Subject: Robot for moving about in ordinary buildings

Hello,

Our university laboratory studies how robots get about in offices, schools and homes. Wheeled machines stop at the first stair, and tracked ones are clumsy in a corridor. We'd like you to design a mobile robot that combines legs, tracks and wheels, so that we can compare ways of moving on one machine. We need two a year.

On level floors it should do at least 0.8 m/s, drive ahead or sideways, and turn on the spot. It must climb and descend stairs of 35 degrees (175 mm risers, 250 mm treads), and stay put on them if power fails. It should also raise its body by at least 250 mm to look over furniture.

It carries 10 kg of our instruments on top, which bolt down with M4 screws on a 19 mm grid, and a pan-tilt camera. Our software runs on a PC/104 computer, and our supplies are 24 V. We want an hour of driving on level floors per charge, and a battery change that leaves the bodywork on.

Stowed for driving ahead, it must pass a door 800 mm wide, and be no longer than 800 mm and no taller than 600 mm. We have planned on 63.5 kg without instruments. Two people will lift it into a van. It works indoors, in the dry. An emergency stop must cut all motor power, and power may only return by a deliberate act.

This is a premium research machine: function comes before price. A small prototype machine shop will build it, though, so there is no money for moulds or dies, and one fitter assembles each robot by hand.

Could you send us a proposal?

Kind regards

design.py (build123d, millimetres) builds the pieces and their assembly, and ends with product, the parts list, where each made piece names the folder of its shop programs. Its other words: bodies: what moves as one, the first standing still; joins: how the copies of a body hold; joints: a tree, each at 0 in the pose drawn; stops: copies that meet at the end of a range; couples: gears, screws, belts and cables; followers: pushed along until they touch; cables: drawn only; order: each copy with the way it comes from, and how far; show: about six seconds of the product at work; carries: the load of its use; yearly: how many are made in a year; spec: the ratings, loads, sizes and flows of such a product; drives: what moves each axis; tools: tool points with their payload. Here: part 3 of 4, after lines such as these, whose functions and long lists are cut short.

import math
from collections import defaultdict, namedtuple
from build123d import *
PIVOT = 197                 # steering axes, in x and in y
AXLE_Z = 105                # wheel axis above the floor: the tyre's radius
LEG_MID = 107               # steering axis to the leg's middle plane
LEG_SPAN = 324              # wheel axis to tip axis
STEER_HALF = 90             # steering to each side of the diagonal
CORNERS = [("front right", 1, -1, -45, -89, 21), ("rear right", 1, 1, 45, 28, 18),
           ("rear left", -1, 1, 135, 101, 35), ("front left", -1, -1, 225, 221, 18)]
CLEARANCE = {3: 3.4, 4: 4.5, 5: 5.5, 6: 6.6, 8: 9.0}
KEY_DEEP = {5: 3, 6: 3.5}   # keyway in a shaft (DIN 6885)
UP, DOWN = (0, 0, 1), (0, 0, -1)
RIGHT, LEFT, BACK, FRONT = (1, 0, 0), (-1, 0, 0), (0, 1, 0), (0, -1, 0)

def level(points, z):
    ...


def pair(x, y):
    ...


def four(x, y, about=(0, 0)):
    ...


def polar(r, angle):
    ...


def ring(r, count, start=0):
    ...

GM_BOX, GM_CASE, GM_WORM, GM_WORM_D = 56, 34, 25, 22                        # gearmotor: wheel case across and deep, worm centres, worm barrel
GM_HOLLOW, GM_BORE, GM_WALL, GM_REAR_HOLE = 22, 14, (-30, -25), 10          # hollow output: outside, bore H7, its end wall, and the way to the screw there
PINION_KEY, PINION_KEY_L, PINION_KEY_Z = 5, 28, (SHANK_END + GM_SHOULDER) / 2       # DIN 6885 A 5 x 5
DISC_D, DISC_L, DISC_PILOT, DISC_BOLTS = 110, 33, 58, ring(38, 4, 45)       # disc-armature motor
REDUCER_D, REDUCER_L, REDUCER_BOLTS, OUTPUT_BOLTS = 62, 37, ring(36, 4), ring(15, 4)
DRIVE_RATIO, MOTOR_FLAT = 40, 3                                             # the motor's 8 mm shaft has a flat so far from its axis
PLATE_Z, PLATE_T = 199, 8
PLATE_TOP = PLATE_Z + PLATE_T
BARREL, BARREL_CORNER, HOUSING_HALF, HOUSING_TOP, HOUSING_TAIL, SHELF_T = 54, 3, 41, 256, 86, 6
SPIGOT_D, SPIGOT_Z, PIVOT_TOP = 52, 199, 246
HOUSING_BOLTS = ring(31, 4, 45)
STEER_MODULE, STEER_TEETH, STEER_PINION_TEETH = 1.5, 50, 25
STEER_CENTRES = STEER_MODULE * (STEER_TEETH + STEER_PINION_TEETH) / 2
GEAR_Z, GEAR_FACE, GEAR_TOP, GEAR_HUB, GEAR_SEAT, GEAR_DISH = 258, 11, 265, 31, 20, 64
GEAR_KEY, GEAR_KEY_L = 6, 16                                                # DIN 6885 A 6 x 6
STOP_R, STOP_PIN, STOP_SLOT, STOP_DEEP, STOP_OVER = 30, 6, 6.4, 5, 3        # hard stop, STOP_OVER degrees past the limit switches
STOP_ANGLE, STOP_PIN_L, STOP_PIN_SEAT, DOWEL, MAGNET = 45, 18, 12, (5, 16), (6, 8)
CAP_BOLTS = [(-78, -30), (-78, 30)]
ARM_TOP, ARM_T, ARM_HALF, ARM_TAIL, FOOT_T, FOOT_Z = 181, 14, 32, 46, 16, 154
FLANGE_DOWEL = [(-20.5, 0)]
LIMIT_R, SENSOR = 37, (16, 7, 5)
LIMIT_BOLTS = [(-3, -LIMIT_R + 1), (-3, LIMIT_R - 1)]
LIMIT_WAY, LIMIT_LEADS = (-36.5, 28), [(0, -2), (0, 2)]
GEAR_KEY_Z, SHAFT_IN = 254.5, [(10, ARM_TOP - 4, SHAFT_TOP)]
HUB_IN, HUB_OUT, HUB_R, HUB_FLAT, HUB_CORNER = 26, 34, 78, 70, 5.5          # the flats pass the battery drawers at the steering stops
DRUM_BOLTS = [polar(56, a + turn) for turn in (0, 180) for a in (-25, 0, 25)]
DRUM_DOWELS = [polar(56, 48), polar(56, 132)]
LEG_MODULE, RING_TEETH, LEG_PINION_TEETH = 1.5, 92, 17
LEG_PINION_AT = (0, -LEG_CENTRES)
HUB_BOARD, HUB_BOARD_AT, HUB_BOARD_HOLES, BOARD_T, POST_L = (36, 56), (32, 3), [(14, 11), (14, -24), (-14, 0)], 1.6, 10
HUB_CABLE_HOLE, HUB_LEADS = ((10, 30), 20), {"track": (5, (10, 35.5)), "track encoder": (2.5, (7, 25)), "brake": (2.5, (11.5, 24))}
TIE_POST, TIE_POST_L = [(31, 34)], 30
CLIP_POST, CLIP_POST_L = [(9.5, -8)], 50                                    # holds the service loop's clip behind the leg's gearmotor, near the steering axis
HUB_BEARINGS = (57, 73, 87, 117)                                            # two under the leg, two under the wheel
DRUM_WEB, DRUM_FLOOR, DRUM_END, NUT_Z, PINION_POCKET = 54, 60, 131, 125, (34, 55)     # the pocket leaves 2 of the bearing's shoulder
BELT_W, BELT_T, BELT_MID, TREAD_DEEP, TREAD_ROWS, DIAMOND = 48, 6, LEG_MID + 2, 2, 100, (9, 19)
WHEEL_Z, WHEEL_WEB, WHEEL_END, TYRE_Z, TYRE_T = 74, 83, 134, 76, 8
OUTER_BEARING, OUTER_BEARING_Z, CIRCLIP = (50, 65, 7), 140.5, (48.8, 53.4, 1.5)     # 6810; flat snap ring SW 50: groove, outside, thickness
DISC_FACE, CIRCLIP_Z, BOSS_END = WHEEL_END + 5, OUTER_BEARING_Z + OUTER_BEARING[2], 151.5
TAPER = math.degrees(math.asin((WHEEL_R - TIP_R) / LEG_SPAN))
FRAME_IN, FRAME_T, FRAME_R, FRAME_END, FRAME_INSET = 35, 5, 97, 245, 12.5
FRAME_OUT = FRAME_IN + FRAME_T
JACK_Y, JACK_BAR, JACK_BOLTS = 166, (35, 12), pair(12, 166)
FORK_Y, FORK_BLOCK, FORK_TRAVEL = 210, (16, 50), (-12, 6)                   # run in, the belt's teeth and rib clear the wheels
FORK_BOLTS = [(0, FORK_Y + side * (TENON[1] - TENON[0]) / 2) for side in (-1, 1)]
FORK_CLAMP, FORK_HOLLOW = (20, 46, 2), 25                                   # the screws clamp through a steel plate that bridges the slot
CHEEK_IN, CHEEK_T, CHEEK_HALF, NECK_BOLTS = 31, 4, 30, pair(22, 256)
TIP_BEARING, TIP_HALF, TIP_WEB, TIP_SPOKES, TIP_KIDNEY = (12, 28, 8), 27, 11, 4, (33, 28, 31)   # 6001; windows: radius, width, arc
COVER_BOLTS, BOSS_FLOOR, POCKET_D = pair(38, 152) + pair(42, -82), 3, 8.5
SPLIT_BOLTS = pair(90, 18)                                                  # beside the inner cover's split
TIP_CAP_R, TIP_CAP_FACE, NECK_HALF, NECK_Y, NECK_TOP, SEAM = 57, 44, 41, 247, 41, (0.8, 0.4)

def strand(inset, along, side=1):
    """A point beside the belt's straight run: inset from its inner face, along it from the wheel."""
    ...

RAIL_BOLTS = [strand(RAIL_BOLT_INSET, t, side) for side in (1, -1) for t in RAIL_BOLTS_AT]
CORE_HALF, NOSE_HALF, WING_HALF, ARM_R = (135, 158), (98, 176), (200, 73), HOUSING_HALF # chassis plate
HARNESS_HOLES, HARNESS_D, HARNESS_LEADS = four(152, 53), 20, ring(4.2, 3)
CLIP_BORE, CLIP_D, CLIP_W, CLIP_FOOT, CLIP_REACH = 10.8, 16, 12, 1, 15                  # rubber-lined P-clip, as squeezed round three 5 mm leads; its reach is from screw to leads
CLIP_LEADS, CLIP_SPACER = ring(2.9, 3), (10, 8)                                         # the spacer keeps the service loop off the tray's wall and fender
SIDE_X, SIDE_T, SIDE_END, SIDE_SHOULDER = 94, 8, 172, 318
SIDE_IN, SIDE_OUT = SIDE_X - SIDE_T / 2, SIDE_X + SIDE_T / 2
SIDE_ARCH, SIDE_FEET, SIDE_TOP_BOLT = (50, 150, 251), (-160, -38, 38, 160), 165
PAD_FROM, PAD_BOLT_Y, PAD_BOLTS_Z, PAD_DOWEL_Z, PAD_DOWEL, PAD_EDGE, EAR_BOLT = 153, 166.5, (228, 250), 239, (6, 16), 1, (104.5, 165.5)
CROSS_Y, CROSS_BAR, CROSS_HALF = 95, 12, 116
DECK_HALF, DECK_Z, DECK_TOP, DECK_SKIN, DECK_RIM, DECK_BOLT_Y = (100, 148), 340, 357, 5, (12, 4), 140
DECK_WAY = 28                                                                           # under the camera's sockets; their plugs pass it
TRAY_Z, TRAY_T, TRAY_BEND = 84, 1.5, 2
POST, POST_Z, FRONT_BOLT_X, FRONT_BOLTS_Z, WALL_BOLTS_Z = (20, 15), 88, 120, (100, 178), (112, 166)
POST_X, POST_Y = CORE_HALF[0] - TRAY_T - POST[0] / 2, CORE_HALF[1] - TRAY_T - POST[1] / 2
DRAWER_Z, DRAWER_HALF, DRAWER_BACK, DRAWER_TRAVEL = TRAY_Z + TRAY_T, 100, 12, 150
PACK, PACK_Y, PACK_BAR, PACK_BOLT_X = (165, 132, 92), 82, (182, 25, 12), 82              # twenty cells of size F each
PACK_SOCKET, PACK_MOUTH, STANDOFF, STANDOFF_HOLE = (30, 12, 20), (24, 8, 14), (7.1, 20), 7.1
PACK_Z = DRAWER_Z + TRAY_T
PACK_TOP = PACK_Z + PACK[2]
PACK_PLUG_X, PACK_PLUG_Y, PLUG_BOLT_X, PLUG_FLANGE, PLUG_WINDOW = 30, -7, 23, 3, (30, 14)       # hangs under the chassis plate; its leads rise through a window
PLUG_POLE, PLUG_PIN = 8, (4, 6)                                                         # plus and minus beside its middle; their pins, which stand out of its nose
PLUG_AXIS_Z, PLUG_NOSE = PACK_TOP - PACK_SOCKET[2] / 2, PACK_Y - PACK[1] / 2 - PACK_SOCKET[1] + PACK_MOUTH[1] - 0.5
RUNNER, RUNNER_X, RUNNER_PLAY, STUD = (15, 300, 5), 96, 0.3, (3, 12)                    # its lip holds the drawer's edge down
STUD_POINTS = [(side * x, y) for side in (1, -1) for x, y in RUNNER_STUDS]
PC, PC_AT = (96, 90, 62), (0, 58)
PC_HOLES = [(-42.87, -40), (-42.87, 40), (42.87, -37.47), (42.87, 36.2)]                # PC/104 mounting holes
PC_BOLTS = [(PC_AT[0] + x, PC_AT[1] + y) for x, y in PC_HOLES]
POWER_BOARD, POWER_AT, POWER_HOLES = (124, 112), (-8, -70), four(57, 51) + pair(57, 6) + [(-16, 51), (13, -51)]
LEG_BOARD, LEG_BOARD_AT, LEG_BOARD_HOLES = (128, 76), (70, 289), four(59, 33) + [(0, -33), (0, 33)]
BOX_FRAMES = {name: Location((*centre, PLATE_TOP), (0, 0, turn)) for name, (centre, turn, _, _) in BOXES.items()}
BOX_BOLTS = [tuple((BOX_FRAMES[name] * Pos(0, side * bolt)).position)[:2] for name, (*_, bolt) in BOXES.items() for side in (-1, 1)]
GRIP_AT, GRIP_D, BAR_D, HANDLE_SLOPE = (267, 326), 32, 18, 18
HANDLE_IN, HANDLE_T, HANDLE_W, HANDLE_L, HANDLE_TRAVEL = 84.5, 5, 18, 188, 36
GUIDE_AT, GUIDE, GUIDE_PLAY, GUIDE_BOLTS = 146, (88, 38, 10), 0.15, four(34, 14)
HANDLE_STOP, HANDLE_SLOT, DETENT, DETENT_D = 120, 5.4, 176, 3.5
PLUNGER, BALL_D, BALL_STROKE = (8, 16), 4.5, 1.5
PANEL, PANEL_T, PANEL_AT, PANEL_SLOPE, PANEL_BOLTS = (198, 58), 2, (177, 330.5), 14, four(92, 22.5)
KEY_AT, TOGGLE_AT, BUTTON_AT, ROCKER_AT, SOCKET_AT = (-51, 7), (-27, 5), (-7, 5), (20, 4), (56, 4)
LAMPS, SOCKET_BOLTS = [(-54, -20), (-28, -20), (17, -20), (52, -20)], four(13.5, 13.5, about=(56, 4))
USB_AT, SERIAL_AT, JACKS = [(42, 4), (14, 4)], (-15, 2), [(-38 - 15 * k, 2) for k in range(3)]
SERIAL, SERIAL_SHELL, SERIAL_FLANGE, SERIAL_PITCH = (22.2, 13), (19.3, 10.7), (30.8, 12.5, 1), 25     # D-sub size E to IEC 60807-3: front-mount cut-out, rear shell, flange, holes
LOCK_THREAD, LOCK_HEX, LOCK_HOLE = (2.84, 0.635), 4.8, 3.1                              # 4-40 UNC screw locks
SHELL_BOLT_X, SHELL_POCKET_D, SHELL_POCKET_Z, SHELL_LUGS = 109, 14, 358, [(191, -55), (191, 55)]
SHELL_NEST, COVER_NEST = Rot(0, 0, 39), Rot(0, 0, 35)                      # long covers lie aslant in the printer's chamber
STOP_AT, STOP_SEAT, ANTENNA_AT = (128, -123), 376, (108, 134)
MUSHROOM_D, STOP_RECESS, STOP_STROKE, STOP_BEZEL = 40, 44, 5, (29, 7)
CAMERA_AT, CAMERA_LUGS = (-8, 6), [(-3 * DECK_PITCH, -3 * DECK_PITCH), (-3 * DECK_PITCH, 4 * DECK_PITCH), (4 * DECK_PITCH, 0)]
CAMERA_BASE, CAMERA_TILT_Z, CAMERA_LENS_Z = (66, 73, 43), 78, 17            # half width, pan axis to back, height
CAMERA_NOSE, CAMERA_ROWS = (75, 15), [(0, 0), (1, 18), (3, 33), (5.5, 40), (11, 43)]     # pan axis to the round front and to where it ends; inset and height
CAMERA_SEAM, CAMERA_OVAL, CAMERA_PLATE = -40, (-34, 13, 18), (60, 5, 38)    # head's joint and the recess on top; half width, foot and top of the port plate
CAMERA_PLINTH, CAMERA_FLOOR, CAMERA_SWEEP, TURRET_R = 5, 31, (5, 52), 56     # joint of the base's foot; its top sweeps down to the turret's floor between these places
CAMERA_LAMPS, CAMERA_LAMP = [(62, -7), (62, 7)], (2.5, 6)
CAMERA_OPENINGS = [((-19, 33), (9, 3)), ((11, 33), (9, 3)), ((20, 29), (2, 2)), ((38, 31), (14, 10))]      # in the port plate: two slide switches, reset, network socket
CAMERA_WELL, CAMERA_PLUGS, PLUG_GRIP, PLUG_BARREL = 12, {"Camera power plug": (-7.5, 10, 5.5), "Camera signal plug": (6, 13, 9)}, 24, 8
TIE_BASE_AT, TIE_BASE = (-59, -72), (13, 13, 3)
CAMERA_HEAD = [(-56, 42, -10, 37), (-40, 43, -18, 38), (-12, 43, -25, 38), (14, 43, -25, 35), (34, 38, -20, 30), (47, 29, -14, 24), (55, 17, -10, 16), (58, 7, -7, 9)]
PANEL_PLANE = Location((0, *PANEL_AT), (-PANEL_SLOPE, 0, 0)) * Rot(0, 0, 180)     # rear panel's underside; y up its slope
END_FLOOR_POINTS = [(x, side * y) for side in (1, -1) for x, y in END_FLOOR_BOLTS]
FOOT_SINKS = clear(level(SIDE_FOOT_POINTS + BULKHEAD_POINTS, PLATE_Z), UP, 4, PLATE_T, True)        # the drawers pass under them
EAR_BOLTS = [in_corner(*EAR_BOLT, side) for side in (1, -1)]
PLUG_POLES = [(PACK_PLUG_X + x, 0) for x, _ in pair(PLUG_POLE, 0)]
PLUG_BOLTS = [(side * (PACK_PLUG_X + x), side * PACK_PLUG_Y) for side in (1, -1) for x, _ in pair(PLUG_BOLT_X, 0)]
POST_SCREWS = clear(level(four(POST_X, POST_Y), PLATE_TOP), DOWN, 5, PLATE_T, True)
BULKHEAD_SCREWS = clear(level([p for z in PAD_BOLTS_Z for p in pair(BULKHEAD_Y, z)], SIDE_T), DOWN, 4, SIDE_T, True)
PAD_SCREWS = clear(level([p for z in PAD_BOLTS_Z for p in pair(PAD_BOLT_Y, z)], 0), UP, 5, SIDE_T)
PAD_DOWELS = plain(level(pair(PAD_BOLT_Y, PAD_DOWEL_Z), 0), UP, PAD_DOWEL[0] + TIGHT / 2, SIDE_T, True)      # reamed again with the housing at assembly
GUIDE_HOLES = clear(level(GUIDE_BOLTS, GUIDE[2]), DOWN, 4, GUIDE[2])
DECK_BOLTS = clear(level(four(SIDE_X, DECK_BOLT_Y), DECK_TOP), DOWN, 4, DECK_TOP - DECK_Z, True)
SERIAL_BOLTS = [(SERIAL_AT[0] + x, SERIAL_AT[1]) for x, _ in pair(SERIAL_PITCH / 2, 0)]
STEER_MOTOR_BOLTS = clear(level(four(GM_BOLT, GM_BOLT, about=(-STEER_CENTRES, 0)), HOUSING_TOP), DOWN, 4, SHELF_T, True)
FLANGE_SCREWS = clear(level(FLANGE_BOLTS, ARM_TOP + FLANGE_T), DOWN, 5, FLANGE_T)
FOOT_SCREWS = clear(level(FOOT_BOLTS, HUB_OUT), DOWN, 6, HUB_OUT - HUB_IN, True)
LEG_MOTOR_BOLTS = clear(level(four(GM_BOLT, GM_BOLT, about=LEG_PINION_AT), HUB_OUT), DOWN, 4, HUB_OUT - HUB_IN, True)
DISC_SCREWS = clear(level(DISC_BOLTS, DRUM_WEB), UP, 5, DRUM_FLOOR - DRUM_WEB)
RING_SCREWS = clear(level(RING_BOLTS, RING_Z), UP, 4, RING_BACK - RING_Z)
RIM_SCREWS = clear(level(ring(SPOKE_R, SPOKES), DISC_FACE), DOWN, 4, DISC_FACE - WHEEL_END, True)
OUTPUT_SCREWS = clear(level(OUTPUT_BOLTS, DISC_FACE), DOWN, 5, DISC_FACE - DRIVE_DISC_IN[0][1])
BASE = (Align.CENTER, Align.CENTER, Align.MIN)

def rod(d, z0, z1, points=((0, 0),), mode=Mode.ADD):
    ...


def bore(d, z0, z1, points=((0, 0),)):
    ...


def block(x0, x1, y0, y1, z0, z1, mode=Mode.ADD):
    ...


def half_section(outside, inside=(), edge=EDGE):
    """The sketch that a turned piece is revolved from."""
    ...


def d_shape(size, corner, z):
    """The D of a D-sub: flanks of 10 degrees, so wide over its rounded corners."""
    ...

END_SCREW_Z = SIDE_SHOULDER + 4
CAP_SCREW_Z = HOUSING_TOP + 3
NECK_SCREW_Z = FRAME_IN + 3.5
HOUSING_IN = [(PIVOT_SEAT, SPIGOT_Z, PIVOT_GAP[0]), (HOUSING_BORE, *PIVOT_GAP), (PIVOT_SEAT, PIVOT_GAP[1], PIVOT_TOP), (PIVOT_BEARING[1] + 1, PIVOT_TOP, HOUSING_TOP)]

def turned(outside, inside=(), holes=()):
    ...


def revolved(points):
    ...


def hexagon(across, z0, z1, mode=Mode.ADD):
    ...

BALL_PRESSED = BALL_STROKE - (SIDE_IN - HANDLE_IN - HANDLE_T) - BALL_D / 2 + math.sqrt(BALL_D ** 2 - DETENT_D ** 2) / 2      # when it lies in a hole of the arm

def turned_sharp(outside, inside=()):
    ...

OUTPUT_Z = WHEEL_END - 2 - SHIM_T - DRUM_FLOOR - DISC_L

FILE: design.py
def make_pack():
    """The tie bolts lie in the valley between two rows of cells; the socket with the fuse is on the inner end."""
    with BuildPart() as part:
        Box(*PACK, align=BASE)
        fillet(part.edges().filter_by(Axis.Z), 16)
        with Locations((PACK_PLUG_X, -PACK[1] / 2 - PACK_SOCKET[1], PACK[2] - PACK_SOCKET[2] / 2)):
            Box(*PACK_SOCKET, align=(Align.CENTER, Align.MIN, Align.CENTER))
            Box(*PACK_MOUTH, align=(Align.CENTER, Align.MIN, Align.CENTER), mode=Mode.SUBTRACT)
            with Locations(*pair(PLUG_POLE, PACK_MOUTH[1])):
                Cylinder(PLUG_PIN[0] / 2, PLUG_PIN[1], rotation=(-90, 0, 0), align=BASE, mode=Mode.SUBTRACT)
        bore(STANDOFF[0] + 0.4, 0, PACK[2], pair(PACK_BOLT_X, 0))
    return part.part


def make_pack_plug():
    """As it hangs for the rear pack. Its floating nose tapers by 1.5 mm on each side."""
    (wide, _, high), pin = PACK_SOCKET, make_pack_pin()
    with BuildPart() as part:
        with Locations((PACK_PLUG_X, 0, PLUG_AXIS_Z)):
            Box(PACK_MOUTH[0] - 0.1, PLUG_NOSE, PACK_MOUTH[2] - 0.1, align=(Align.CENTER, Align.MIN, Align.CENTER))
        chamfer(part.edges().group_by(Axis.Y)[-1], 1.5)
        block(PACK_PLUG_X - wide / 2, PACK_PLUG_X + wide / 2, 2 * PACK_PLUG_Y, 0, PACK_TOP - high, PLATE_Z)
        block(PACK_PLUG_X - PLUG_BOLT_X - 5, PACK_PLUG_X + PLUG_BOLT_X + 5, 2 * PACK_PLUG_Y, 0, PLATE_Z - PLUG_FLANGE, PLATE_Z)
        bore(CLEARANCE[4], PLATE_Z - PLUG_FLANGE, PLATE_Z, PLUG_BOLTS[:2])
        with Locations(*PLUG_POLES):
            add(pin, mode=Mode.SUBTRACT)
    return part.part


def make_pack_pin():
    """One pole of the plug, from its lead down and out through the nose."""
    d, proud = PLUG_PIN
    with BuildPart() as part:
        with BuildLine(Plane.YZ):
            FilletPolyline((PACK_PLUG_Y, PLATE_Z), (PACK_PLUG_Y, PLUG_AXIS_Z), (PLUG_NOSE + proud, PLUG_AXIS_Z), radius=d)
        with BuildSketch(Plane.XY.offset(PLATE_Z)):
            with Locations((0, PACK_PLUG_Y)):
                Circle(d / 2)
        sweep()
        chamfer(part.edges().group_by(Axis.Y)[-1], 0.8)
    return part.part


def make_computer():
    """A PC/104 stack of four cards on its corner posts."""
    with BuildPart() as part:
        rod(6, 0, PC[2], PC_HOLES)
        for k in range(4):
            block(-PC[0] / 2, PC[0] / 2, -PC[1] / 2, PC[1] / 2, 10 + 15 * k, 11.6 + 15 * k)
            block(-20, 14, -14, 16, 11.6 + 15 * k, 17 + 15 * k)
        block(-36, 36, 33, 43, 10, 56)
        bore(3, 0, 8, PC_HOLES)
    return part.part


def make_flanged_box(size, bolt):
    """A case on a 3 mm foot with two screw holes along y."""
    with BuildPart() as part:
        Box(*size, align=BASE)
        fillet(part.edges().filter_by(Axis.Z), 4)
        block(-9, 9, -bolt - 6, bolt + 6, 0, 3)
        bore(CLEARANCE[4], 0, 3, [(0, -bolt), (0, bolt)])
    return part.part


def make_hall_switch():
    with BuildPart() as part:
        block(-3, SENSOR[0] - 3, -SENSOR[1] / 2, SENSOR[1] / 2, 0, SENSOR[2])
        bore(CLEARANCE[3], 0, SENSOR[2])
    return part.part


def make_key_switch():
    with BuildPart() as part:
        revolve(revolved([(0, -30), (9, -30), (9, -12), (11, -12), (11, 0), (15.5, 0), (15.5, 3), (13, 5), (9.5, 5), (8.5, 13), (0, 13)]), Axis.Z)
        block(-1, 1, -4, 4, 0, 13, Mode.SUBTRACT)
    return part.part


def make_keys():
    """The key in the lock, and its spare on a ring."""
    with BuildPart() as part:
        block(-1, 1, -4, 4, 0, 17)
        with BuildSketch(Plane.YZ):
            with Locations((0, 24)):
                RectangleRounded(19, 17, 6)
            with Locations((-12, 25)):
                Circle(10)
                Circle(8.5, mode=Mode.SUBTRACT)
            with Locations(Location((-25, 20), 35)):
                RectangleRounded(16, 15, 6)
                Rectangle(21, 6, align=(Align.MAX, Align.CENTER))
        extrude(amount=1, both=True)
    return part.part


def make_toggle():
    with BuildPart() as part:
        block(-4, 4, -6.5, 6.5, -14, -PANEL_T)
        rod(6, -PANEL_T, 5)
        with Locations(Location((0, 0, 4), (5, 0, 0))):
            Cone(1.3, 1.6, 11, align=BASE)
    return part.part


def make_panel_fitting(thread, bezel, high, crown, top):
    """Lamp, button or jack: a bezel above the panel, a threaded neck below it."""
    return turned_sharp([(thread - 1, -16, -9), (thread, -9, 0), (bezel, 0, high), (crown, high, top)])


def make_square_fitting(size, high, mouth):
    """A square bezel on an M16 neck, with a well in its face."""
    with BuildPart() as part:
        Box(*size, high, align=BASE)
        fillet(part.edges().filter_by(Axis.Z), 1.5)
        rod(16, -18, 0)
        block(-mouth[0] / 2, mouth[0] / 2, -mouth[1] / 2, mouth[1] / 2, high - 3, high, Mode.SUBTRACT)
    return part.part


def make_power_socket():
    with BuildPart() as part:
        with BuildSketch():
            RectangleRounded(35, 35, 4)
        extrude(amount=3)
        rod(23.6, -14, 0)
        rod(25, 3, 18)
        bore(20, 6, 18)
        rod(3, 6, 15, ring(5, 3, 90))
        bore(CLEARANCE[3], 0, 3, four(13.5, 13.5))
    return part.part


def make_serial_socket():
    with BuildPart() as part:
        with BuildSketch():
            RectangleRounded(*SERIAL_FLANGE[:2], 1)
            with Locations(*pair(SERIAL_PITCH / 2, 0)):
                Circle(LOCK_HOLE / 2, mode=Mode.SUBTRACT)
        extrude(amount=SERIAL_FLANGE[2])
        extrude(d_shape(SERIAL_SHELL, 2.5, -10), amount=10)
        extrude(d_shape((17.8, 9.2), 2.5, SERIAL_FLANGE[2]), amount=6)
        extrude(d_shape((16.9, 8.3), 2.1, SERIAL_FLANGE[2]), amount=6, mode=Mode.SUBTRACT)
        rod(1, SERIAL_FLANGE[2], SERIAL_FLANGE[2] + 5, [(2.77 * k / 2, 1.42 if k % 2 else -1.42) for k in range(-4, 5)])
    return part.part


def make_screw_lock():
    with BuildPart() as part:
        hexagon(LOCK_HEX, 0, 6)
        rod(LOCK_THREAD[0], -8, 0)
        bore(LOCK_THREAD[0], 1.5, 6)
    return part.part


def make_stop_button():
    """The mushroom with its stem; its skirt goes over the collar."""
    (bezel, high), rim = STOP_BEZEL, MUSHROOM_D / 2
    with BuildPart() as part:
        with BuildSketch(Plane.XZ):
            with BuildLine():
                Polyline((0, 16), (0, -7), (9, -7), (9, -4), (8, -4), (8, high + STOP_STROKE), (bezel / 2 + 0.3, high + STOP_STROKE), (bezel / 2 + 0.3, high), (rim, high), (rim, 11))
                Spline((rim, 11), (14, 14.5), (0, 16), tangents=((0, 1), (-1, 0)))
            make_face()
        revolve(axis=Axis.Z)
    return part.part


def make_stop_collar():
    return turned_sharp([(22, -16, 0), (STOP_BEZEL[0], 0, STOP_BEZEL[1])], [(18.2, -16, -4), (16.2, -4, STOP_BEZEL[1])])


def make_stop_contacts():
    with BuildPart() as part:
        rod(30, -16, -5)
        block(-14, 14, -13, 13, -44, -16)
        bore(22, -16, -5)
    return part.part


def make_antenna():
    with BuildPart() as part:
        revolve(revolved([(0, -9), (3, -9), (3, 0), (5, 0), (5, 14), (2.2, 52), (2.2, 68), (3.6, 69), (3.6, 75), (0, 76)]), Axis.Z)
    return part.part


def camera_plan(inset, z):
    half, back = CAMERA_BASE[0] - inset, CAMERA_BASE[1]
    with BuildSketch(Plane.XY.offset(z)) as sketch:
        with BuildLine():
            ThreePointArc((CAMERA_NOSE[1], half), (inset - CAMERA_NOSE[0], 0), (CAMERA_NOSE[1], -half))
            Polyline((CAMERA_NOSE[1], -half), (back, -half), (back, half), (CAMERA_NOSE[1], half))
        make_face()
    return sketch.sketch


def port_plate():
    half, foot, top = CAMERA_PLATE
    with BuildSketch(Plane.YZ.offset(CAMERA_BASE[1] - 1)) as sketch:
        with Locations((0, (foot + top) / 2)):
            Rectangle(2 * half, top - foot)
        fillet(sketch.vertices().group_by(Axis.Y)[-1], 6)
    return sketch.sketch


def make_camera_base():
    high = CAMERA_BASE[2]
    with BuildPart() as part:
        loft([camera_plan(*row) for row in CAMERA_ROWS])
        with BuildSketch(Plane.XZ):
            with BuildLine():
                low, crest = (CAMERA_SWEEP[0], CAMERA_FLOOR), (CAMERA_SWEEP[1], high + 0.5)
                Spline(low, crest, tangents=((1, 0), (1, 0.1)))
                Polyline(crest, (-2 * CAMERA_NOSE[0], crest[1]), (-2 * CAMERA_NOSE[0], CAMERA_FLOOR), low)
            make_face()
        extrude(amount=2 * CAMERA_BASE[0], both=True, mode=Mode.SUBTRACT)
        bore(2 * TURRET_R + 1, CAMERA_FLOOR - 0.5, high + 1)
        extrude(camera_plan(-1, CAMERA_PLINTH + 0.5) - camera_plan(2 * SEAM[1], CAMERA_PLINTH + 0.5), amount=SEAM[0], dir=UP, mode=Mode.SUBTRACT)
        with Locations(*level(CAMERA_LAMPS, high)):
            Box(*CAMERA_LAMP, 2, mode=Mode.SUBTRACT)
        extrude(port_plate(), amount=1, dir=RIGHT, mode=Mode.SUBTRACT)
        for lug in CAMERA_LUGS:
            spot = Vector(lug) - Vector(CAMERA_AT)
            with BuildSketch():
                SlotCenterPoint(spot * 0.9, spot, 14)
            extrude(amount=5)
            bore(CLEARANCE[4], 0, 5, [(spot.X, spot.Y)])
        bore(30.2, CAMERA_FLOOR - 9, high)
        bore(DECK_WAY, 0, CAMERA_WELL, [(-CAMERA_AT[0], -CAMERA_AT[1])])
        for x, _, barrel in CAMERA_PLUGS.values():
            bore(barrel, CAMERA_WELL, CAMERA_WELL + PLUG_BARREL + 0.5, [(x - CAMERA_AT[0], -CAMERA_AT[1])])
    return part.part


def make_camera_ports():
    back, jacks, sockets = CAMERA_BASE[1], [(-22, 24), (-7, 24), (54, 20)], [(8, 19), (24, 19), (40, 19)]
    with BuildPart() as part:
        extrude(port_plate(), amount=1, dir=RIGHT)
        with Locations(Plane.YZ):
            rod(8.5, back, back + 7, jacks)
            bore(4, back + 2, back + 7, jacks)
            rod(11, back, back + 2, sockets)
            bore(8, back - 0.5, back + 2, sockets)
            for (y, z), (wide, high) in CAMERA_OPENINGS:
                block(y - wide / 2, y + wide / 2, z - high / 2, z + high / 2, back - 1, back, Mode.SUBTRACT)
    return part.part


def make_camera_plug(grip, barrel):
    return turned([(grip, -PLUG_GRIP, 0), (barrel, 0, PLUG_BARREL)])


def make_tie_base():
    with BuildPart() as part:
        Box(*TIE_BASE, align=BASE)
        with Locations((0, 0, 1)):
            Box(TIE_BASE[0], 3, 1, align=BASE, mode=Mode.SUBTRACT)
    return part.part


def make_camera_turret():
    floor, high, half = CAMERA_FLOOR - 0.5, CAMERA_BASE[2], CAMERA_HEAD[1][1] + 1
    with BuildPart() as part:
        revolve(revolved([(0, floor - 8.4), (15, floor - 8.4), (15, floor + 0.2), (TURRET_R, floor + 0.2), (TURRET_R, high + 6), (52, CAMERA_TILT_Z - 12), (47, CAMERA_TILT_Z + 7), (0, CAMERA_TILT_Z + 7)]), Axis.Z)
        block(-60, 60, -half, half, high + 1.5, 100, Mode.SUBTRACT)
        with Locations(Plane.XZ):
            rod(8, -half - 1, 8 - half, [(0, CAMERA_TILT_Z)])
            rod(8, half - 8, half + 1, [(0, CAMERA_TILT_Z)])
    return part.part


def head_section(half, z0, z1):
    with BuildSketch() as section:
        with Locations((0, (z0 + z1) / 2)):
            Rectangle(2 * half, z1 - z0)
        fillet(section.vertices().group_by(Axis.Y)[-1], 0.5 * half)
        fillet(section.vertices().group_by(Axis.Y)[0], 0.15 * half)
    return section.sketch


def make_camera_head():
    """Its origin is on the tilt axis; the lens looks along -x."""
    face = -CAMERA_HEAD[0][0]
    with BuildPart() as part:
        for x, half, z0, z1 in CAMERA_HEAD:
            with BuildSketch(Plane.YZ.offset(x)):
                add(head_section(half, z0, z1))
        loft()
        x, half, z0, z1 = next(row for row in CAMERA_HEAD if row[0] == CAMERA_SEAM)
        with BuildSketch(Plane.YZ.offset(x)):                       # the joint of its front cover
            Rectangle(4 * half, 4 * z1)
            add(head_section(half - SEAM[1], z0 + SEAM[1], z1 - SEAM[1]), mode=Mode.SUBTRACT)
        extrude(amount=SEAM[0], mode=Mode.SUBTRACT)
        with BuildSketch(Plane.XY.offset(z1 - 2 * SEAM[1])):
            with Locations((CAMERA_OVAL[0], 0)):
                Ellipse(*CAMERA_OVAL[1:])
        extrude(amount=5, mode=Mode.SUBTRACT)
        with Locations(Plane.ZY * Pos(CAMERA_LENS_Z, 0)):
            rod(38, face - 1, face + 32)
            with Locations((0, 0, face + 22)):
                Cone(19, 26, 10, align=BASE)
            rod(55, face + 32, face + 45)
            bore(46, face + 41, face + 45)
            with Locations((0, 0, face + 37)):
                with PolarLocations(28, 30):
                    Box(3, 2.4, 8, mode=Mode.SUBTRACT)
        with Locations(Plane.XZ):
            bore(8.2, -50, -35.9)
            bore(8.2, 35.9, 50)
    return part.part


def make_grommet(hole, z0, z1, leads):
    """Slit to go round leads that have their plugs on; pushed into its hole, it grips each of them."""
    with BuildPart() as part:
        revolve(half_section([(1.15 * hole, z0 - 2, z0), (1.03 * hole, z0, z1), (hole + 4, z1, z1 + 2)], edge=0), Axis.Z)
        for d, spot in leads:
            bore(d, z0 - 2, z1 + 2, [spot])
    return part.part


def make_hub_grommet():
    centre, d = HUB_CABLE_HOLE
    return make_grommet(d, HUB_IN, HUB_OUT, [(lead, (x - centre[0], y - centre[1])) for lead, (x, y) in HUB_LEADS.values()])


def make_grip():
    with BuildPart() as part:
        rod(GRIP_D, -HANDLE_IN, HANDLE_IN)
        fillet(part.edges().filter_by(GeomType.CIRCLE), 3)
        bore(BAR_D, -HANDLE_IN, HANDLE_IN)
    return part.part


# ================================================================ where each copy goes, and in which order
# Every screw in metal, and the drum nut, goes in with medium thread locker; the steering shaft's nut and the sockets' nuts have nylon inserts
places, bodies, joins, order = defaultdict(list), defaultdict(list, chassis=[]), [], []
joints, couples, followers, drives, stops, cables = [], [], [], [], [], []
HOME, FLIP, HALF_TURN = Location(), Rot(0, 180, 0), Rot(0, 0, 180)
SIDES, ENDS = (HOME, HALF_TURN), ("rear", "front")
HUB_CLIP = Pos(*CLIP_POST[0], HUB_IN - CLIP_POST_L) * FLIP
TRAY_CLIPS = {s: Location(Plane((CORE_HALF[0] + CLIP_SPACER[1], s * POST_Y, WALL_BOLTS_Z[1]), x_dir=(0, -s, 0), z_dir=RIGHT)) for s in (-1, 1)}


def fit(piece, body, *spots):
    """Enters copies of a piece, and gives their names."""
    names = [f"{piece}-{len(places[piece]) + k + 1}" for k in range(len(spots))]
    places[piece] += spots
    bodies[body] += names
    return names


def point(frame, p):
    return [round(v, 3) for v in (frame * Pos(*p)).position]


def way(frame, direction):
    return [round(v, 6) for v in (frame * Pos(*direction)).position - frame.position]


def put(names, frame=HOME, side=UP, travel=60):
    return {"put": names, "from": way(frame, side), "travel": travel}


def group(name, steps, frame=HOME, side=UP, travel=120):
    return [{"group": name, "steps": steps}, put(["@" + name], frame, side, travel)]


def screws(size, body, frame, points, side=UP, travel=None):
    """The step that drives screws in from one side; their heads bear at the points."""
    spots = [frame * Location(Plane(getattr(p, "at", p), z_dir=side)) for p in points]
    return put(fit(size.replace(" ", " screw "), body, *spots), frame, side, travel or int(size.rpartition("x")[2]) + 2)


def join(firsts, seconds, how):
    joins.extend([a, seconds[k % len(seconds)], how] for k, a in enumerate(firsts))


def hinge(name, on, moves, frame, z=0, **more):
    joints.append({"name": name, "type": "hinge", "on": on, "moves": moves, "at": point(frame, (0, 0, z)), "axis": way(frame, UP), **more})


def bearing(kind, inner_body, outer_body, spot, housing):
    inner, outer = fit(f"{kind} inner ring", inner_body, spot), fit(f"{kind} outer ring", outer_body, spot)
    join(outer, housing, "press")
    return inner + outer


def mount_board(piece, body, frame, holes):
    """Posts, board and screws; the frame lies on the face that carries the posts."""
    return [put(fit("Board post", body, *[frame * Pos(*p) for p in holes]), frame, UP, 8), put(fit(piece, body, frame * Pos(0, 0, POST_L)), frame, UP, 12),
            screws("Button M3x6", body, frame, level(holes, POST_L + BOARD_T), travel=30)]


def pinion_on(shaft_frame, piece, body):
    """A pinion takes its key, goes into a gearmotor's hollow output, and is drawn home from behind."""
    pinion, key = fit(piece, body, shaft_frame), fit("Pinion key", body, shaft_frame * Pos(GM_BORE / 2 - KEY_DEEP[PINION_KEY], 0, PINION_KEY_Z))
    return pinion, [*group(f"{body} shaft", [put(pinion), put(key, shaft_frame, RIGHT, 5)], shaft_frame, UP, 40), screws("Cap M5x16", body, shaft_frame, [(0, 0, GM_WALL[0])], DOWN, 30)]

def fit_corner(name, sx, sy, diagonal, heading, lean):
    """Gives the steps for the steering unit, for the leg module, and for what closes the corner; and its frames."""
    bracket, leg, wheel, tip, rotor = (f"{name} {part}" for part in ("bracket", "leg", "wheel", "tip wheel", "armature"))
    steer_pinion, leg_pinion = f"{name} steering pinion", f"{name} leg pinion"
    corner, steered = (Location((sx * PIVOT, sy * PIVOT, 0), (0, 0, a)) for a in (diagonal, heading))
    hub = steered * Location(Plane((0, 0, AXLE_Z), x_dir=BACK, z_dir=RIGHT))
    swung = hub * Rot(0, 0, -lean)
    mid, meshed = swung * Pos(0, 0, LEG_MID), swung * Rot(0, 0, -90)      # a gap of the wheel lies under the belt's tooth at the heel
    tip_axis, turn = mid * Pos(0, LEG_SPAN), heading - diagonal

    # steering unit
    housing = fit("Steering housing", "chassis", corner)
    lower, upper = (bearing("Pivot bearing", bracket, "chassis", corner * Pos(0, 0, step[1]), housing) for step in HOUSING_IN[:3:2])
    stop_pin = fit("Stop pin", "chassis", corner * Pos(*polar(STOP_R, STOP_ANGLE), HOUSING_TOP - STOP_PIN_SEAT))
    join(stop_pin, housing, "press")
    seat = corner * Pos(-STEER_CENTRES, 0, HOUSING_TOP - SHELF_T)
    output = seat * Rot(0, 0, 180 / STEER_PINION_TEETH - turn * STEER_TEETH / STEER_PINION_TEETH)
    steer_motor = fit("Gearmotor", "chassis", seat * HALF_TURN) + fit("Gearmotor shaft", steer_pinion, output) + fit("Joint encoder", "chassis", seat)
    small, keyed = pinion_on(output, "Steering pinion", steer_pinion)
    unit = group(f"{name} steering unit", [put(housing), put(lower, HOME, DOWN, 14), put(fit("Pivot spacer", bracket, corner), HOME, UP, 50), put(upper, HOME, UP, 24),
                                           put(stop_pin, HOME, UP, 14), put(steer_motor, HOME, DOWN, 55), screws("Sunk M4x12", "chassis", corner, STEER_MOTOR_BOLTS), *keyed], travel=50)
    limits = [corner * Pos(x, y, PLATE_Z - SENSOR[2]) for x, y in LIMIT_BOLTS]
    slit = fit("Small grommet", "chassis", corner * Pos(*LIMIT_WAY, PLATE_Z + PLATE_TOP) * FLIP)
    join(slit, ["Chassis plate-1"], "press")
    unit += [screws("Cap M5x20", "chassis", corner, level(HOUSING_BOLTS, PLATE_Z), DOWN), screws("Sunk M5x20", "chassis", corner, level(EAR_BOLTS, PLATE_Z), DOWN),
             put(fit("Hall switch", "chassis", *limits), HOME, DOWN, 10), screws("Button M3x10", "chassis", corner, level(LIMIT_BOLTS, PLATE_Z - SENSOR[2]), DOWN), put(slit, HOME, DOWN, 14)]

    # steered bracket with the leg's gearmotor
    plate, arm = fit("Hub plate", bracket, hub), fit("Steering arm", bracket, steered)
    dowels = fit("Dowel", bracket, *[hub * Pos(x, y, HUB_IN) for x, y in DRUM_DOWELS])
    arm_dowel = fit("Dowel", bracket, steered * Pos(*FLANGE_DOWEL[0], ARM_TOP - 10))
    magnet, shaft = fit("Magnet", bracket, steered * Pos(-LIMIT_R, 0, ARM_TOP - MAGNET[1])), fit("Steering shaft", bracket, steered)
    grommet = fit("Hub grommet", bracket, hub * Pos(*HUB_CABLE_HOLE[0]))
    join(dowels + grommet, plate, "press")
    join(arm_dowel, arm, "press")
    join(magnet, arm, "glue")
    seat = hub * Pos(*LEG_PINION_AT, HUB_IN)
    output = seat * Rot(0, 0, -90 - lean * RING_TEETH / LEG_PINION_TEETH)
    leg_motor = fit("Gearmotor", bracket, seat * Rot(0, 0, 90)) + fit("Gearmotor shaft", leg_pinion, output) + fit("Joint encoder", bracket, seat)
    pinion, keyed = pinion_on(output, "Leg pinion", leg_pinion)
    module = [put(plate), put(dowels, hub, UP, 12), put(leg_motor, hub, DOWN, 35), screws("Sunk M4x16", bracket, hub, LEG_MOTOR_BOLTS), *keyed,
              put(arm, hub, DOWN, 20), screws("Sunk M6x16", bracket, hub, FOOT_SCREWS), put(arm_dowel + magnet, HOME, UP, 12)]

    # drum with the track drive
    drum, motor_face, reducer_face = fit("Hub drum", bracket, hub), hub * Pos(0, 0, DRUM_FLOOR), hub * Pos(0, 0, DRUM_FLOOR + DISC_L)
    motor = fit("Disc motor", bracket, motor_face) + fit("Disc armature", rotor, motor_face) + fit("Track brake", bracket, motor_face) + fit("Drive encoder", bracket, motor_face)
    carrier = meshed * Pos(0, 0, DRUM_FLOOR + DISC_L)
    reducer = fit("Reducer", bracket, reducer_face) + fit("Reducer input", rotor, reducer_face) + fit("Reducer output", wheel, carrier)
    module += [put(grommet, hub, UP, 14)]                           # round the drive's leads, once their plugs are through the plate
    module += group(f"{name} drum", [put(drum), put(motor, hub, UP, 100), screws("Cap M5x12", bracket, hub, DISC_SCREWS, DOWN), put(reducer, hub, UP, 45),
                                     screws("Cap M4x12", bracket, reducer_face, level(REDUCER_BOLTS, 5))], hub, UP, 30)
    module += [screws("Cap M5x20", bracket, hub, level(DRUM_BOLTS, HUB_IN), DOWN), *mount_board("Hub board", bracket, hub * Pos(*HUB_BOARD_AT, HUB_IN) * FLIP, HUB_BOARD_HOLES)]
    tie_frame = hub * Pos(*TIE_POST[0], HUB_IN) * FLIP
    tie_post, tie = fit("Tie post", bracket, tie_frame), fit("Cable tie", bracket, tie_frame * Pos(0, 0, TIE_POST_L - 5))
    join(tie, tie_post, "tie")
    module += [put(tie_post, hub, DOWN, 8), {"put": tie, "in_place": "tied"}]
    clip = hub * HUB_CLIP
    module += [put(fit("Clip post", bracket, clip * Pos(0, 0, -CLIP_POST_L)), clip, UP, 55), put(fit("Hub clip", bracket, clip), clip, UP, 8),
               screws("Button M4x8", bracket, clip, [(0, 0, CLIP_FOOT)])]

    # leg frame, built on its inner plate
    sides = {UP: mid, DOWN: mid * FLIP}
    leg_hub, ring_gear = fit("Leg hub", leg, swung), fit("Ring gear", leg, swung)
    inboard, outboard = (bearing("Hub bearing", bracket, leg, hub * Pos(0, 0, z), leg_hub) for z in HUB_BEARINGS[:2])
    rails = fit("Slide rail", leg, *[side * Pos(*strand(0, 0)) * Rot(0, 0, TAPER) for side in sides.values()])
    idler = fit("Tip wheel", tip, tip_axis)
    near, far = (bearing("Tip bearing", leg, tip, tip_axis * Pos(0, 0, z), idler) for z in (-TIP_WEB, TIP_WEB - TIP_BEARING[2]))
    cheeks = {s: fit("Fork cheek", leg, side * Pos(0, 0, CHEEK_IN)) for s, side in sides.items()}
    fork = [put(idler), put(near, mid, DOWN, 30), put(fit("Tip axle", leg, tip_axis), mid, DOWN, 65), put(fit("Tip spacer", leg, tip_axis), mid, UP, 40),
            put(far, mid, UP, 30), put(fit("Tip sleeve", leg, tip_axis), mid, UP, 25),
            put(cheeks[DOWN], mid, DOWN, 10), screws("Button M6x16", leg, sides[DOWN], [(0, LEG_SPAN, FRAME_IN)]), put(fit("Fork block", leg, mid), mid, UP, 15),
            put(cheeks[UP], mid, UP, 15), screws("Button M6x16", leg, sides[UP], [(0, LEG_SPAN, FRAME_IN)])]
    upright = Location(Plane((0, 0, 0), x_dir=RIGHT, z_dir=FRONT))
    jack = [put(fit("Jack bar", leg, mid)), put(fit("Jack nut", leg, mid * Pos(0, JACK_Y - JACK_BAR[1] / 2) * upright), mid, FRONT, 8),
            put(fit("Jack screw", leg, mid * Pos(0, FORK_Y - FORK_BLOCK[1] / 2 - 40) * upright), mid, FRONT, 42)]
    tie_bolts = level(RAIL_BOLTS + JACK_BOLTS, FRAME_OUT)
    frame = [put(leg_hub), put(inboard, hub, DOWN, 15), put(fit("Leg spacer", bracket, hub), hub, UP, 20), put(outboard, hub, UP, 12),
             put(fit("Inner plate", leg, mid * Pos(0, 0, -FRAME_OUT)), hub, UP, 20), put(ring_gear, hub, DOWN, 10), screws("Cap M4x30", leg, swung, RING_SCREWS, DOWN),
             put(rails, mid, UP, 20), *group(f"{name} jack", jack, mid, UP, 20), screws("Button M5x16", leg, sides[DOWN], tie_bolts)]
    module += group(f"{name} leg frame", frame, hub, UP, 105)

    # wheel and drive disc
    rim, tyre, flange = fit("Wheel", wheel, meshed), fit("Tyre", wheel, hub * Pos(0, 0, TYRE_Z)), fit("Tyre flange", wheel, hub * Pos(0, 0, WHEEL_Z))
    join(tyre + flange, rim, "glue")
    inboard, outboard = (bearing("Hub bearing", bracket, wheel, hub * Pos(0, 0, z), rim) for z in HUB_BEARINGS[2:])
    module += [put(fit("Drum spacer", bracket, hub), hub, UP, 65),
               *group(f"{name} wheel set", [put(rim), put(tyre, hub, DOWN, 15), put(flange, hub, DOWN, 5), put(inboard, hub, DOWN, 25),
                                            put(fit("Wheel spacer", bracket, hub), hub, UP, 45), put(outboard, hub, UP, 20)], hub, UP, 75),
               put(fit("Drum nut", bracket, hub), hub, UP, 20), put(fit("Drive shim", wheel, carrier * Pos(0, 0, OUTPUT_Z)), hub, UP, 10), put(fit("Drive disc", wheel, meshed), hub, UP, 15),
               screws("Sunk M4x12", wheel, meshed, RIM_SCREWS), screws("Cap M5x16", wheel, meshed, OUTPUT_SCREWS)]

    # with the outer plate on its bearing, the jack screw sets the belt to 300 N a strand; only then is the fork clamped from both sides
    belt, outer_plate = fit("Belt", leg, swung * Pos(0, 0, BELT_MID)), fit("Outer plate", leg, mid * Pos(0, 0, FRAME_IN))
    steady = bearing("Outer bearing", wheel, leg, hub * Pos(0, 0, OUTER_BEARING_Z), outer_plate)
    module += [*group(f"{name} fork", fork, mid, UP, 80), {"put": belt, "in_place": "wound"},
               *group(f"{name} outer side", [put(outer_plate), put(steady, hub, UP, 10)], hub, UP, 15), put(fit("Circlip", wheel, hub * Pos(0, 0, CIRCLIP_Z)), hub, UP, 6),
               screws("Button M5x16", leg, mid, tie_bolts)]
    for side in sides.values():
        module += [put(fit("Fork clamp", leg, side * Pos(0, 0, FRAME_OUT)), side, UP, 5), screws("Button M5x16", leg, side, level(FORK_BOLTS, FRAME_OUT + FORK_CLAMP[2]))]

    # tip caps and covers go on last; the inner halves slide in behind the hub plate from opposite sides
    for side in sides.values():
        module += [put(fit("Tip cap", leg, side), side, UP, 15), screws("Button M4x8", leg, side, level(NECK_BOLTS, NECK_SCREW_Z))]
    module += [{"put": fit(half, leg, sides[DOWN]), "path": [way(mid, (0, 0, -16)), way(mid, (0, slide, 0))]} for half, slide in (("Inner cover", 110), ("Heel cover", -110))]
    module += [screws("Button M4x8", leg, sides[DOWN], level(COVER_BOLTS + SPLIT_BOLTS, FRAME_OUT + BOSS_FLOOR)),
               put(fit("Outer cover", leg, mid * COVER_NEST.inverse()), mid, UP, 40), screws("Button M4x8", leg, mid, level(COVER_BOLTS, FRAME_OUT + BOSS_FLOOR)),
               put(shaft, HOME, UP, 12), screws("Cap M5x20", bracket, steered, FLANGE_SCREWS)]

    # the module goes up through the pivot bearings, and takes its gear on top
    gear, key = fit("Steering gear", bracket, steered), fit("Gear key", bracket, steered * Pos(GEAR_SEAT / 2 - KEY_DEEP[GEAR_KEY], 0, GEAR_KEY_Z))
    closing = [*group(f"{name} module", module, HOME, DOWN, 100), {"put": key, "path": [way(steered, (4, 0, 0)), [0, 0, 30]]},
               put(gear, HOME, UP, 25), put(fit("Lock nut", bracket, steered * Pos(0, 0, GEAR_TOP)), HOME, UP, 12),
               put(fit("Corner cap", "chassis", corner), HOME, UP, 85), screws("Button M4x8", "chassis", corner, level(CAP_BOLTS, CAP_SCREW_Z))]

    # an upright leg steers 60 degrees to each side; for the rest it leans up to 30 away from the body, and it turns all round only when steered near its diagonal
    hinge(f"{name} steering", "chassis", bracket, steered, (SPIGOT_Z + PIVOT_TOP) / 2, range=[-STEER_HALF - turn, STEER_HALF - turn], after={f"{name} leg": lean - 180})
    hinge(f"{name} leg", bracket, leg, hub, HUB_BEARINGS[0] + 12, after={f"{name} steering": -turn})
    hinge(f"{name} track", bracket, wheel, hub, BELT_MID)
    hinge(tip, leg, tip, tip_axis)
    hinge(steer_pinion, "chassis", steer_pinion, corner * Pos(-STEER_CENTRES, 0), HOUSING_TOP - SHELF_T - GM_CASE / 2)
    hinge(leg_pinion, bracket, leg_pinion, seat, -GM_CASE / 2)
    hinge(rotor, bracket, rotor, motor_face, DISC_L / 2)
    couples.extend([{"follows": steer_pinion, "drive": f"{name} steering", "ratio": -STEER_TEETH / STEER_PINION_TEETH, "between": small + gear},
                    {"follows": leg_pinion, "drive": f"{name} leg", "ratio": RING_TEETH / LEG_PINION_TEETH, "between": pinion + ring_gear},
                    {"follows": rotor, "drive": f"{name} track", "ratio": DRIVE_RATIO, "between": reducer[1:], "unit": True},
                    {"follows": tip, "drive": f"{name} track", "between": idler + rim, "belt": belt[0]}])
    # gearmotor: 12 N m at 41 rpm for moves of seconds, a sixth of the time; its worm holds without current, and its clutch slips at 28 N m under a knock
    # disc motor: 0.4 N m at 3600 rpm, which is 1 m/s on the tyre; on the level, near no load, it runs up to 1.2 m/s
    # each motor gives twice its torque at its driver's current limit; the track's brake holds 20 N m at the wheel, and a stair of 35 degrees asks 12 of each of four, but 23 of each of two
    drives.extend([{"joint": f"{name} steering", "by": steer_motor[:2], "rated": 23, "peak": 46, "speed": 120, "brake": True},
                   {"joint": f"{name} leg", "by": leg_motor[:2], "rated": 63, "peak": 126, "speed": 45, "brake": True},
                   {"joint": f"{name} track", "by": motor[:2], "rated": 15, "peak": 30, "speed": 540, "brake": True}])
    return unit, closing, (bracket, corner, steered, hub)


INWARD = Vector(0, *polar(-1, HANDLE_SLOPE))
GRIP_FRAME = Location(Plane((0, *GRIP_AT), x_dir=INWARD, z_dir=RIGHT))          # of the rear handle


def fit_guide(end, wall):
    """Guide of one handle arm. Gives its steps, a frame on the side plate's inner face, and the plunger that goes with it."""
    name, frame = ENDS[end], SIDES[end] * GRIP_FRAME * Rot(90 + 90 * wall, 0, 0) * Pos(0, 0, -SIDE_IN)
    seat, nose, ball = frame * Pos(GUIDE_AT, 0), frame * Pos(DETENT, 0) * FLIP, f"{name} detent {1 + (wall < 0)}"
    plunger = fit("Ball plunger", "chassis", nose) + fit("Plunger ball", ball, nose)
    joints.append({"name": ball, "type": "slide", "on": "chassis", "moves": ball, "at": point(nose, (0, 0, BALL_D / 2)), "axis": way(nose, UP), "range": [0, BALL_STROKE - BALL_PRESSED]})
    return [put(fit("Handle guide", "chassis", seat), seat, UP, 5), screws("Cap M4x16", "chassis", seat, GUIDE_HOLES)], frame, plunger


def fit_end(end):
    """Cover and handle of one end. The handle slides in through the cover; plungers and stop screws follow from outside."""
    name, turn = ENDS[end], SIDES[end]
    handle, panel, grip_frame = f"{name} handle", turn * PANEL_PLANE, turn * GRIP_FRAME
    cover, inserts = fit("End cover", "chassis", turn), fit("Insert M3", "chassis", *[panel * Pos(*p) for p in PANEL_BOLTS])
    join(inserts, cover, "press")                                   # melted in
    bar, grip = fit("Handle bar", handle, grip_frame), fit("Grip", handle, grip_frame)
    arms = fit("Handle arm", handle, grip_frame * Pos(0, 0, HANDLE_IN), grip_frame * Pos(0, 0, -HANDLE_IN - HANDLE_T))
    join(grip, bar, "glue")
    steps = [*group(f"{name} end cover", [put(cover), put(inserts, panel, UP, 6)], turn, BACK, 70),
             screws("Button M4x12", "chassis", turn, level(pair(SIDE_X, SIDE_TOP_BOLT), END_SCREW_Z)),
             *group(handle, [put(bar), put(grip, grip_frame, UP, 170), put(arms[:1], grip_frame, UP, 5), put(arms[1:], grip_frame, DOWN, 5),
                             *[screws("Button M6x16", handle, grip_frame * flip, [(0, 0, HANDLE_IN + HANDLE_T)]) for flip in (HOME, FLIP)]], grip_frame, LEFT, 150)]
    for wall, arm in zip((1, -1), arms):
        _, frame, (plunger, ball) = guides[end, wall]
        steps += [put([plunger, ball], frame, DOWN, 12), screws("Cap M5x12", "chassis", frame, [(HANDLE_STOP, 0, -SIDE_T)], DOWN)]
        followers.append({"joint": f"{name} detent {1 + (wall < 0)}", "between": [ball, arm], "toward": -1})
    # the two balls hold it against 60 N, and drag with 20 N between their holes
    joints.append({"name": handle, "type": "slide", "on": "chassis", "moves": handle, "at": point(frame, (GUIDE_AT, 0, 3)), "axis": way(grip_frame, RIGHT),
                   "range": [0, HANDLE_TRAVEL], "holds_by": [ball, arm]})
    stops.extend({"joint": handle, "at": at, "between": [arm, steps[-1]["put"][0]]} for at in (0, HANDLE_TRAVEL))
    return steps


def fit_panel(piece, frame, fittings, more):
    """A panel is built on the bench: each fitting from above, its nut from below."""
    face = frame * Pos(0, 0, PANEL_T)
    steps = [put(fit(piece, "chassis", frame))]
    for fitting, nut, points in fittings:
        steps += [put(fit(fitting, "chassis", *[face * Pos(*p) for p in points]), face, UP, 32), put(fit(nut, "chassis", *[frame * Pos(*p) * FLIP for p in points]), face, DOWN, 32)]
    return [*group(piece.lower(), steps + more(face), frame, UP, 40), screws("Button M3x6", "chassis", face, level(PANEL_BOLTS, 0))]


def through_bolts(face, points):
    """Screws through a socket's flange and the panel, with nuts behind."""
    return [screws("Button M3x10", "chassis", face, level(points, 3)), put(fit("Nut M3", "chassis", *[face * Pos(*p, -PANEL_T) * FLIP for p in points]), face, DOWN, 8)]


def controls(face):
    lock = fit("Key switch", "chassis", face * Pos(*KEY_AT)) + fit("Keys", "chassis", face * Pos(*KEY_AT))
    return [put(lock, face, UP, 32), put(fit("Nut M22", "chassis", face * Pos(*KEY_AT, -PANEL_T) * FLIP), face, DOWN, 32),
            put(fit("Toggle switch", "chassis", face * Pos(*TOGGLE_AT)), face, DOWN, 20), put(fit("Nut M6", "chassis", face * Pos(*TOGGLE_AT)), face, UP, 18),
            put(fit("Power socket", "chassis", face * Pos(*SOCKET_AT)), face, UP, 16), *through_bolts(face, SOCKET_BOLTS)]


def ports(face):
    return [put(fit("Serial socket", "chassis", face * Pos(*SERIAL_AT)), face, UP, 12),
            put(fit("Screw lock", "chassis", *[face * Pos(*p, SERIAL_FLANGE[2]) for p in SERIAL_BOLTS]), face, UP, 10),
            put(fit("Nut UNC", "chassis", *[face * Pos(*p, -PANEL_T) * FLIP * Rot(0, 0, 90) for p in SERIAL_BOLTS]), face, DOWN, 10)]


def fit_shell(piece, side, fittings=()):
    shell, inserts = fit(piece, "chassis", side * SHELL_NEST.inverse()), fit("Insert M4", "chassis", *[side * Pos(x, y, PLATE_TOP) * FLIP for x, y in SHELL_LUGS])
    join(inserts, shell, "press")                                   # melted in
    return [*group(piece.lower(), [put(shell), put(inserts, HOME, DOWN, 10), *fittings], travel=170),
            screws("Cap M4x25", "chassis", side, [(SHELL_BOLT_X, y, SHELL_POCKET_Z) for y in (-CROSS_Y, CROSS_Y)]), screws("Cap M4x16", "chassis", side, level(SHELL_LUGS, PLATE_Z), DOWN)]


corners = [fit_corner(*corner) for corner in CORNERS]
guides = {(end, wall): fit_guide(end, wall) for end in (0, 1) for wall in (1, -1)}
side_frames = [side * Location(Plane((SIDE_IN, 0, 0), x_dir=BACK, z_dir=RIGHT)) for side in SIDES]
leg_board_frames = [side * Pos(y, LEG_BOARD_AT[1], SIDE_T) for side in side_frames for y in (-LEG_BOARD_AT[0], LEG_BOARD_AT[0])]

# frame, steering units and electronics
base_plate = fit("Chassis plate", "chassis", HOME)
grommets = fit("Grommet", "chassis", *[Pos(x, y) * SIDES[x < 0] for x, y in HARNESS_HOLES])
join(grommets, base_plate, "press")
order += [put(base_plate), put(fit("Post", "chassis", *[Pos(x, y) * SIDES[x < 0] for x, y in four(POST_X, POST_Y)]), HOME, DOWN, 10),
          screws("Sunk M5x20", "chassis", HOME, POST_SCREWS)]
order += [step for unit, _, _ in corners for step in unit]
order += [put(fit("Computer", "chassis", Pos(*PC_AT, PLATE_TOP)), travel=10), screws("Cap M3x12", "chassis", HOME, level(PC_BOLTS, PLATE_Z), DOWN),
          *mount_board("Power board", "chassis", Pos(*POWER_AT, PLATE_TOP), POWER_HOLES),
          put([copy for name, frame in BOX_FRAMES.items() for copy in fit(name, "chassis", frame)], travel=10), screws("Button M4x8", "chassis", HOME, level(BOX_BOLTS, PLATE_TOP + 3))]

# side plates, bulkheads, cross bars, end covers, handles and leg boards are joined on the bench, and come down over the steering motors as one
upper = []
for name, wall, side in zip(("right", "left"), (1, -1), side_frames):
    upper += group(f"{name} side", [put(fit("Side plate", "chassis", side)), *guides[0, wall][0], *guides[1, -wall][0]])
upper += [put(fit("Bulkhead", "chassis", *[end * Location(Plane.XZ.offset(-PAD_FROM - SIDE_T)) for end in SIDES]), HOME, DOWN, 55),
          *[screws("Sunk M4x20", "chassis", side, BULKHEAD_SCREWS) for side in side_frames]]
upper += [put(fit("Cross bar", "chassis", *[Pos(0, y, DECK_Z - CROSS_BAR / 2) for y in (-CROSS_Y, CROSS_Y)]), travel=15),
          screws("Sunk M4x20", "chassis", HOME, level(four(SIDE_X, CROSS_Y), DECK_Z)), *fit_end(0), *fit_end(1)]
upper += [step for frame in leg_board_frames for step in mount_board("Leg board", "chassis", frame, LEG_BOARD_HOLES)]
order += [*group("upper frame", upper), screws("Sunk M4x20", "chassis", HOME, FOOT_SINKS, DOWN), screws("Button M4x8", "chassis", HOME, level(END_FLOOR_POINTS, PLATE_TOP + 3))]
for side, housings in zip(side_frames, (["Steering housing-1", "Steering housing-2"], ["Steering housing-3", "Steering housing-4"])):
    pins = fit("Frame dowel", "chassis", *[side * Pos(*hole.at) for hole in PAD_DOWELS])
    join(pins, housings, "press")
    through_panel = [way(side, (0, 0, -35)), [0, 0, 140]]           # they come down through the panel's opening
    order += [{"put": names, "path": through_panel} for names in (screws("Cap M5x20", "chassis", side, PAD_SCREWS, DOWN)["put"], pins)]

# the tray stays on the robot; with the wheels straight ahead and four screws out, a drawer slides from its end between two runners
# no lead follows it: the pack's socket leaves a fixed plug in the first 8 mm, and the runners bring it back within the plug's float
order += [put(fit("Pack plug", "chassis", end) + fit("Pack pin", "chassis", *[end * Pos(*p) for p in PLUG_POLES]), HOME, DOWN, 45) for end in SIDES]
order += [screws("Button M4x10", "chassis", HOME, level(PLUG_BOLTS, PLATE_Z - PLUG_FLANGE), DOWN, 50)]
tray, studs = fit("Battery tray", "chassis", HOME), fit("Stud", "chassis", *[Pos(*p, TRAY_Z) for p in STUD_POINTS])
join(studs, tray, "press")
order += group("tray", [put(tray), put(studs, HOME, DOWN, 14), put(fit("Drawer runner", "chassis", *SIDES), travel=14),
                        put(fit("Nut M3", "chassis", *[Pos(*p, DRAWER_Z + RUNNER[2]) for p in STUD_POINTS]), travel=10)], HOME, DOWN, 120)
order += [screws("Button M5x12", "chassis", side, [(CORE_HALF[0], y, WALL_BOLTS_Z[0]) for y in (-POST_Y, POST_Y)], RIGHT) for side in SIDES]
for name, end in zip(ENDS, SIDES):
    drawer, standoffs = fit("Battery drawer", "chassis", end), fit("Standoff", "chassis", *[end * Pos(x, y, DRAWER_Z) for x, y in pair(PACK_BOLT_X, PACK_Y)])
    join(standoffs, drawer, "press")
    order += group(f"{name} drawer", [put(drawer), put(standoffs, HOME, DOWN, 22), put(fit("Battery pack", "chassis", end * Pos(0, PACK_Y, PACK_Z)), travel=120),
                                      put(fit("Pack bar", "chassis", end * Pos(0, PACK_Y, PACK_TOP)), travel=30),
                                      screws("Cap M5x100", "chassis", end, level(pair(PACK_BOLT_X, PACK_Y), PACK_TOP + PACK_BAR[2]))], end, BACK, DRAWER_TRAVEL + 10)
    order += [screws("Button M5x12", "chassis", end, [(x, CORE_HALF[1], z) for z in FRONT_BOLTS_Z for x in (-FRONT_BOLT_X, FRONT_BOLT_X)], BACK)]

# legs, then panels, deck, shells and camera
order += [step for _, closing, _ in corners for step in closing] + [put(grommets, travel=14)]
for clip in [side * frame for side in SIDES for frame in TRAY_CLIPS.values()]:      # the tray's upper screws go in with the clips, which are closed round the leads at mid steering
    order += [put(fit("Clip spacer", "chassis", clip), clip, UP, 8), put(fit("Tray clip", "chassis", clip), clip, UP, 8), screws("Button M5x20", "chassis", clip, [(0, 0, CLIP_FOOT)])]
order += fit_panel("Control panel", HALF_TURN * PANEL_PLANE, [("Green lamp", "Nut M6", LAMPS[:3]), ("Red lamp", "Nut M6", LAMPS[3:]), ("Reset button", "Nut M8", [BUTTON_AT]),
                                                              ("Motor switch", "Nut M16", [ROCKER_AT])], controls)
order += fit_panel("Port panel", PANEL_PLANE, [("Video jack", "Nut M6", JACKS), ("Data socket", "Nut M16", USB_AT)], ports)
order += [put(fit("Deck", "chassis", HOME), travel=10), screws("Sunk M4x25", "chassis", HOME, DECK_BOLTS)]
stop_frame, antenna_frame = Pos(*STOP_AT, STOP_SEAT), Pos(*ANTENNA_AT, SHELL_POCKET_Z - 3)
mushroom = fit("Stop button", "stop button", stop_frame) + fit("Stop collar", "chassis", stop_frame)
joints.append({"name": "stop button", "type": "slide", "on": "chassis", "moves": "stop button", "at": point(stop_frame, (0, 0, 0)), "axis": DOWN, "range": [0, STOP_STROKE], "holds_by": mushroom})
stops += [{"joint": "stop button", "at": at, "between": mushroom} for at in (0, STOP_STROKE)]
order += fit_shell("Right shell", HOME, [put(mushroom, travel=25), put(fit("Stop contacts", "chassis", stop_frame), HOME, DOWN, 15),
                                         put(fit("Antenna", "chassis", antenna_frame), travel=30), put(fit("Nut M6", "chassis", antenna_frame * Pos(0, 0, -3) * FLIP), HOME, DOWN, 8)])
order += fit_shell("Left shell", HALF_TURN)
camera = Pos(*CAMERA_AT, DECK_TOP)
camera_parts = (fit("Camera base", "chassis", camera) + fit("Camera turret", "camera turret", camera) + fit("Camera head", "camera head", camera * Pos(0, 0, CAMERA_TILT_Z))
                + fit("Camera ports", "chassis", camera))
camera_plugs = [copy for name, (x, *_) in CAMERA_PLUGS.items() for copy in fit(name, "chassis", Pos(x, 0, DECK_TOP + CAMERA_WELL))]
join(camera_plugs, camera_parts[:1], "press")
order += [*group("camera", [put(camera_parts), put(camera_plugs, HOME, DOWN, 25)], travel=30), screws("Button M4x10", "chassis", HOME, level(CAMERA_LUGS, DECK_TOP + 5), travel=120)]
tie_base = fit("Tie base", "chassis", Pos(*TIE_BASE_AT, DECK_TOP))
join(tie_base, ["Deck-1"], "glue")
order += [put(tie_base, travel=10)]
hinge("camera pan", "chassis", "camera turret", camera, CAMERA_FLOOR - 5, range=[-100, 100])
hinge("camera tilt", "camera turret", "camera head", camera * Pos(0, 0, CAMERA_TILT_Z) * Rot(-90, 0, 0), range=[-25, 25])
drives += [{"joint": "camera pan", "by": camera_parts[:2], "rated": 0.3, "peak": 0.5, "speed": 80}, {"joint": "camera tilt", "by": camera_parts[1:3], "rated": 0.3, "peak": 0.5, "speed": 50}]
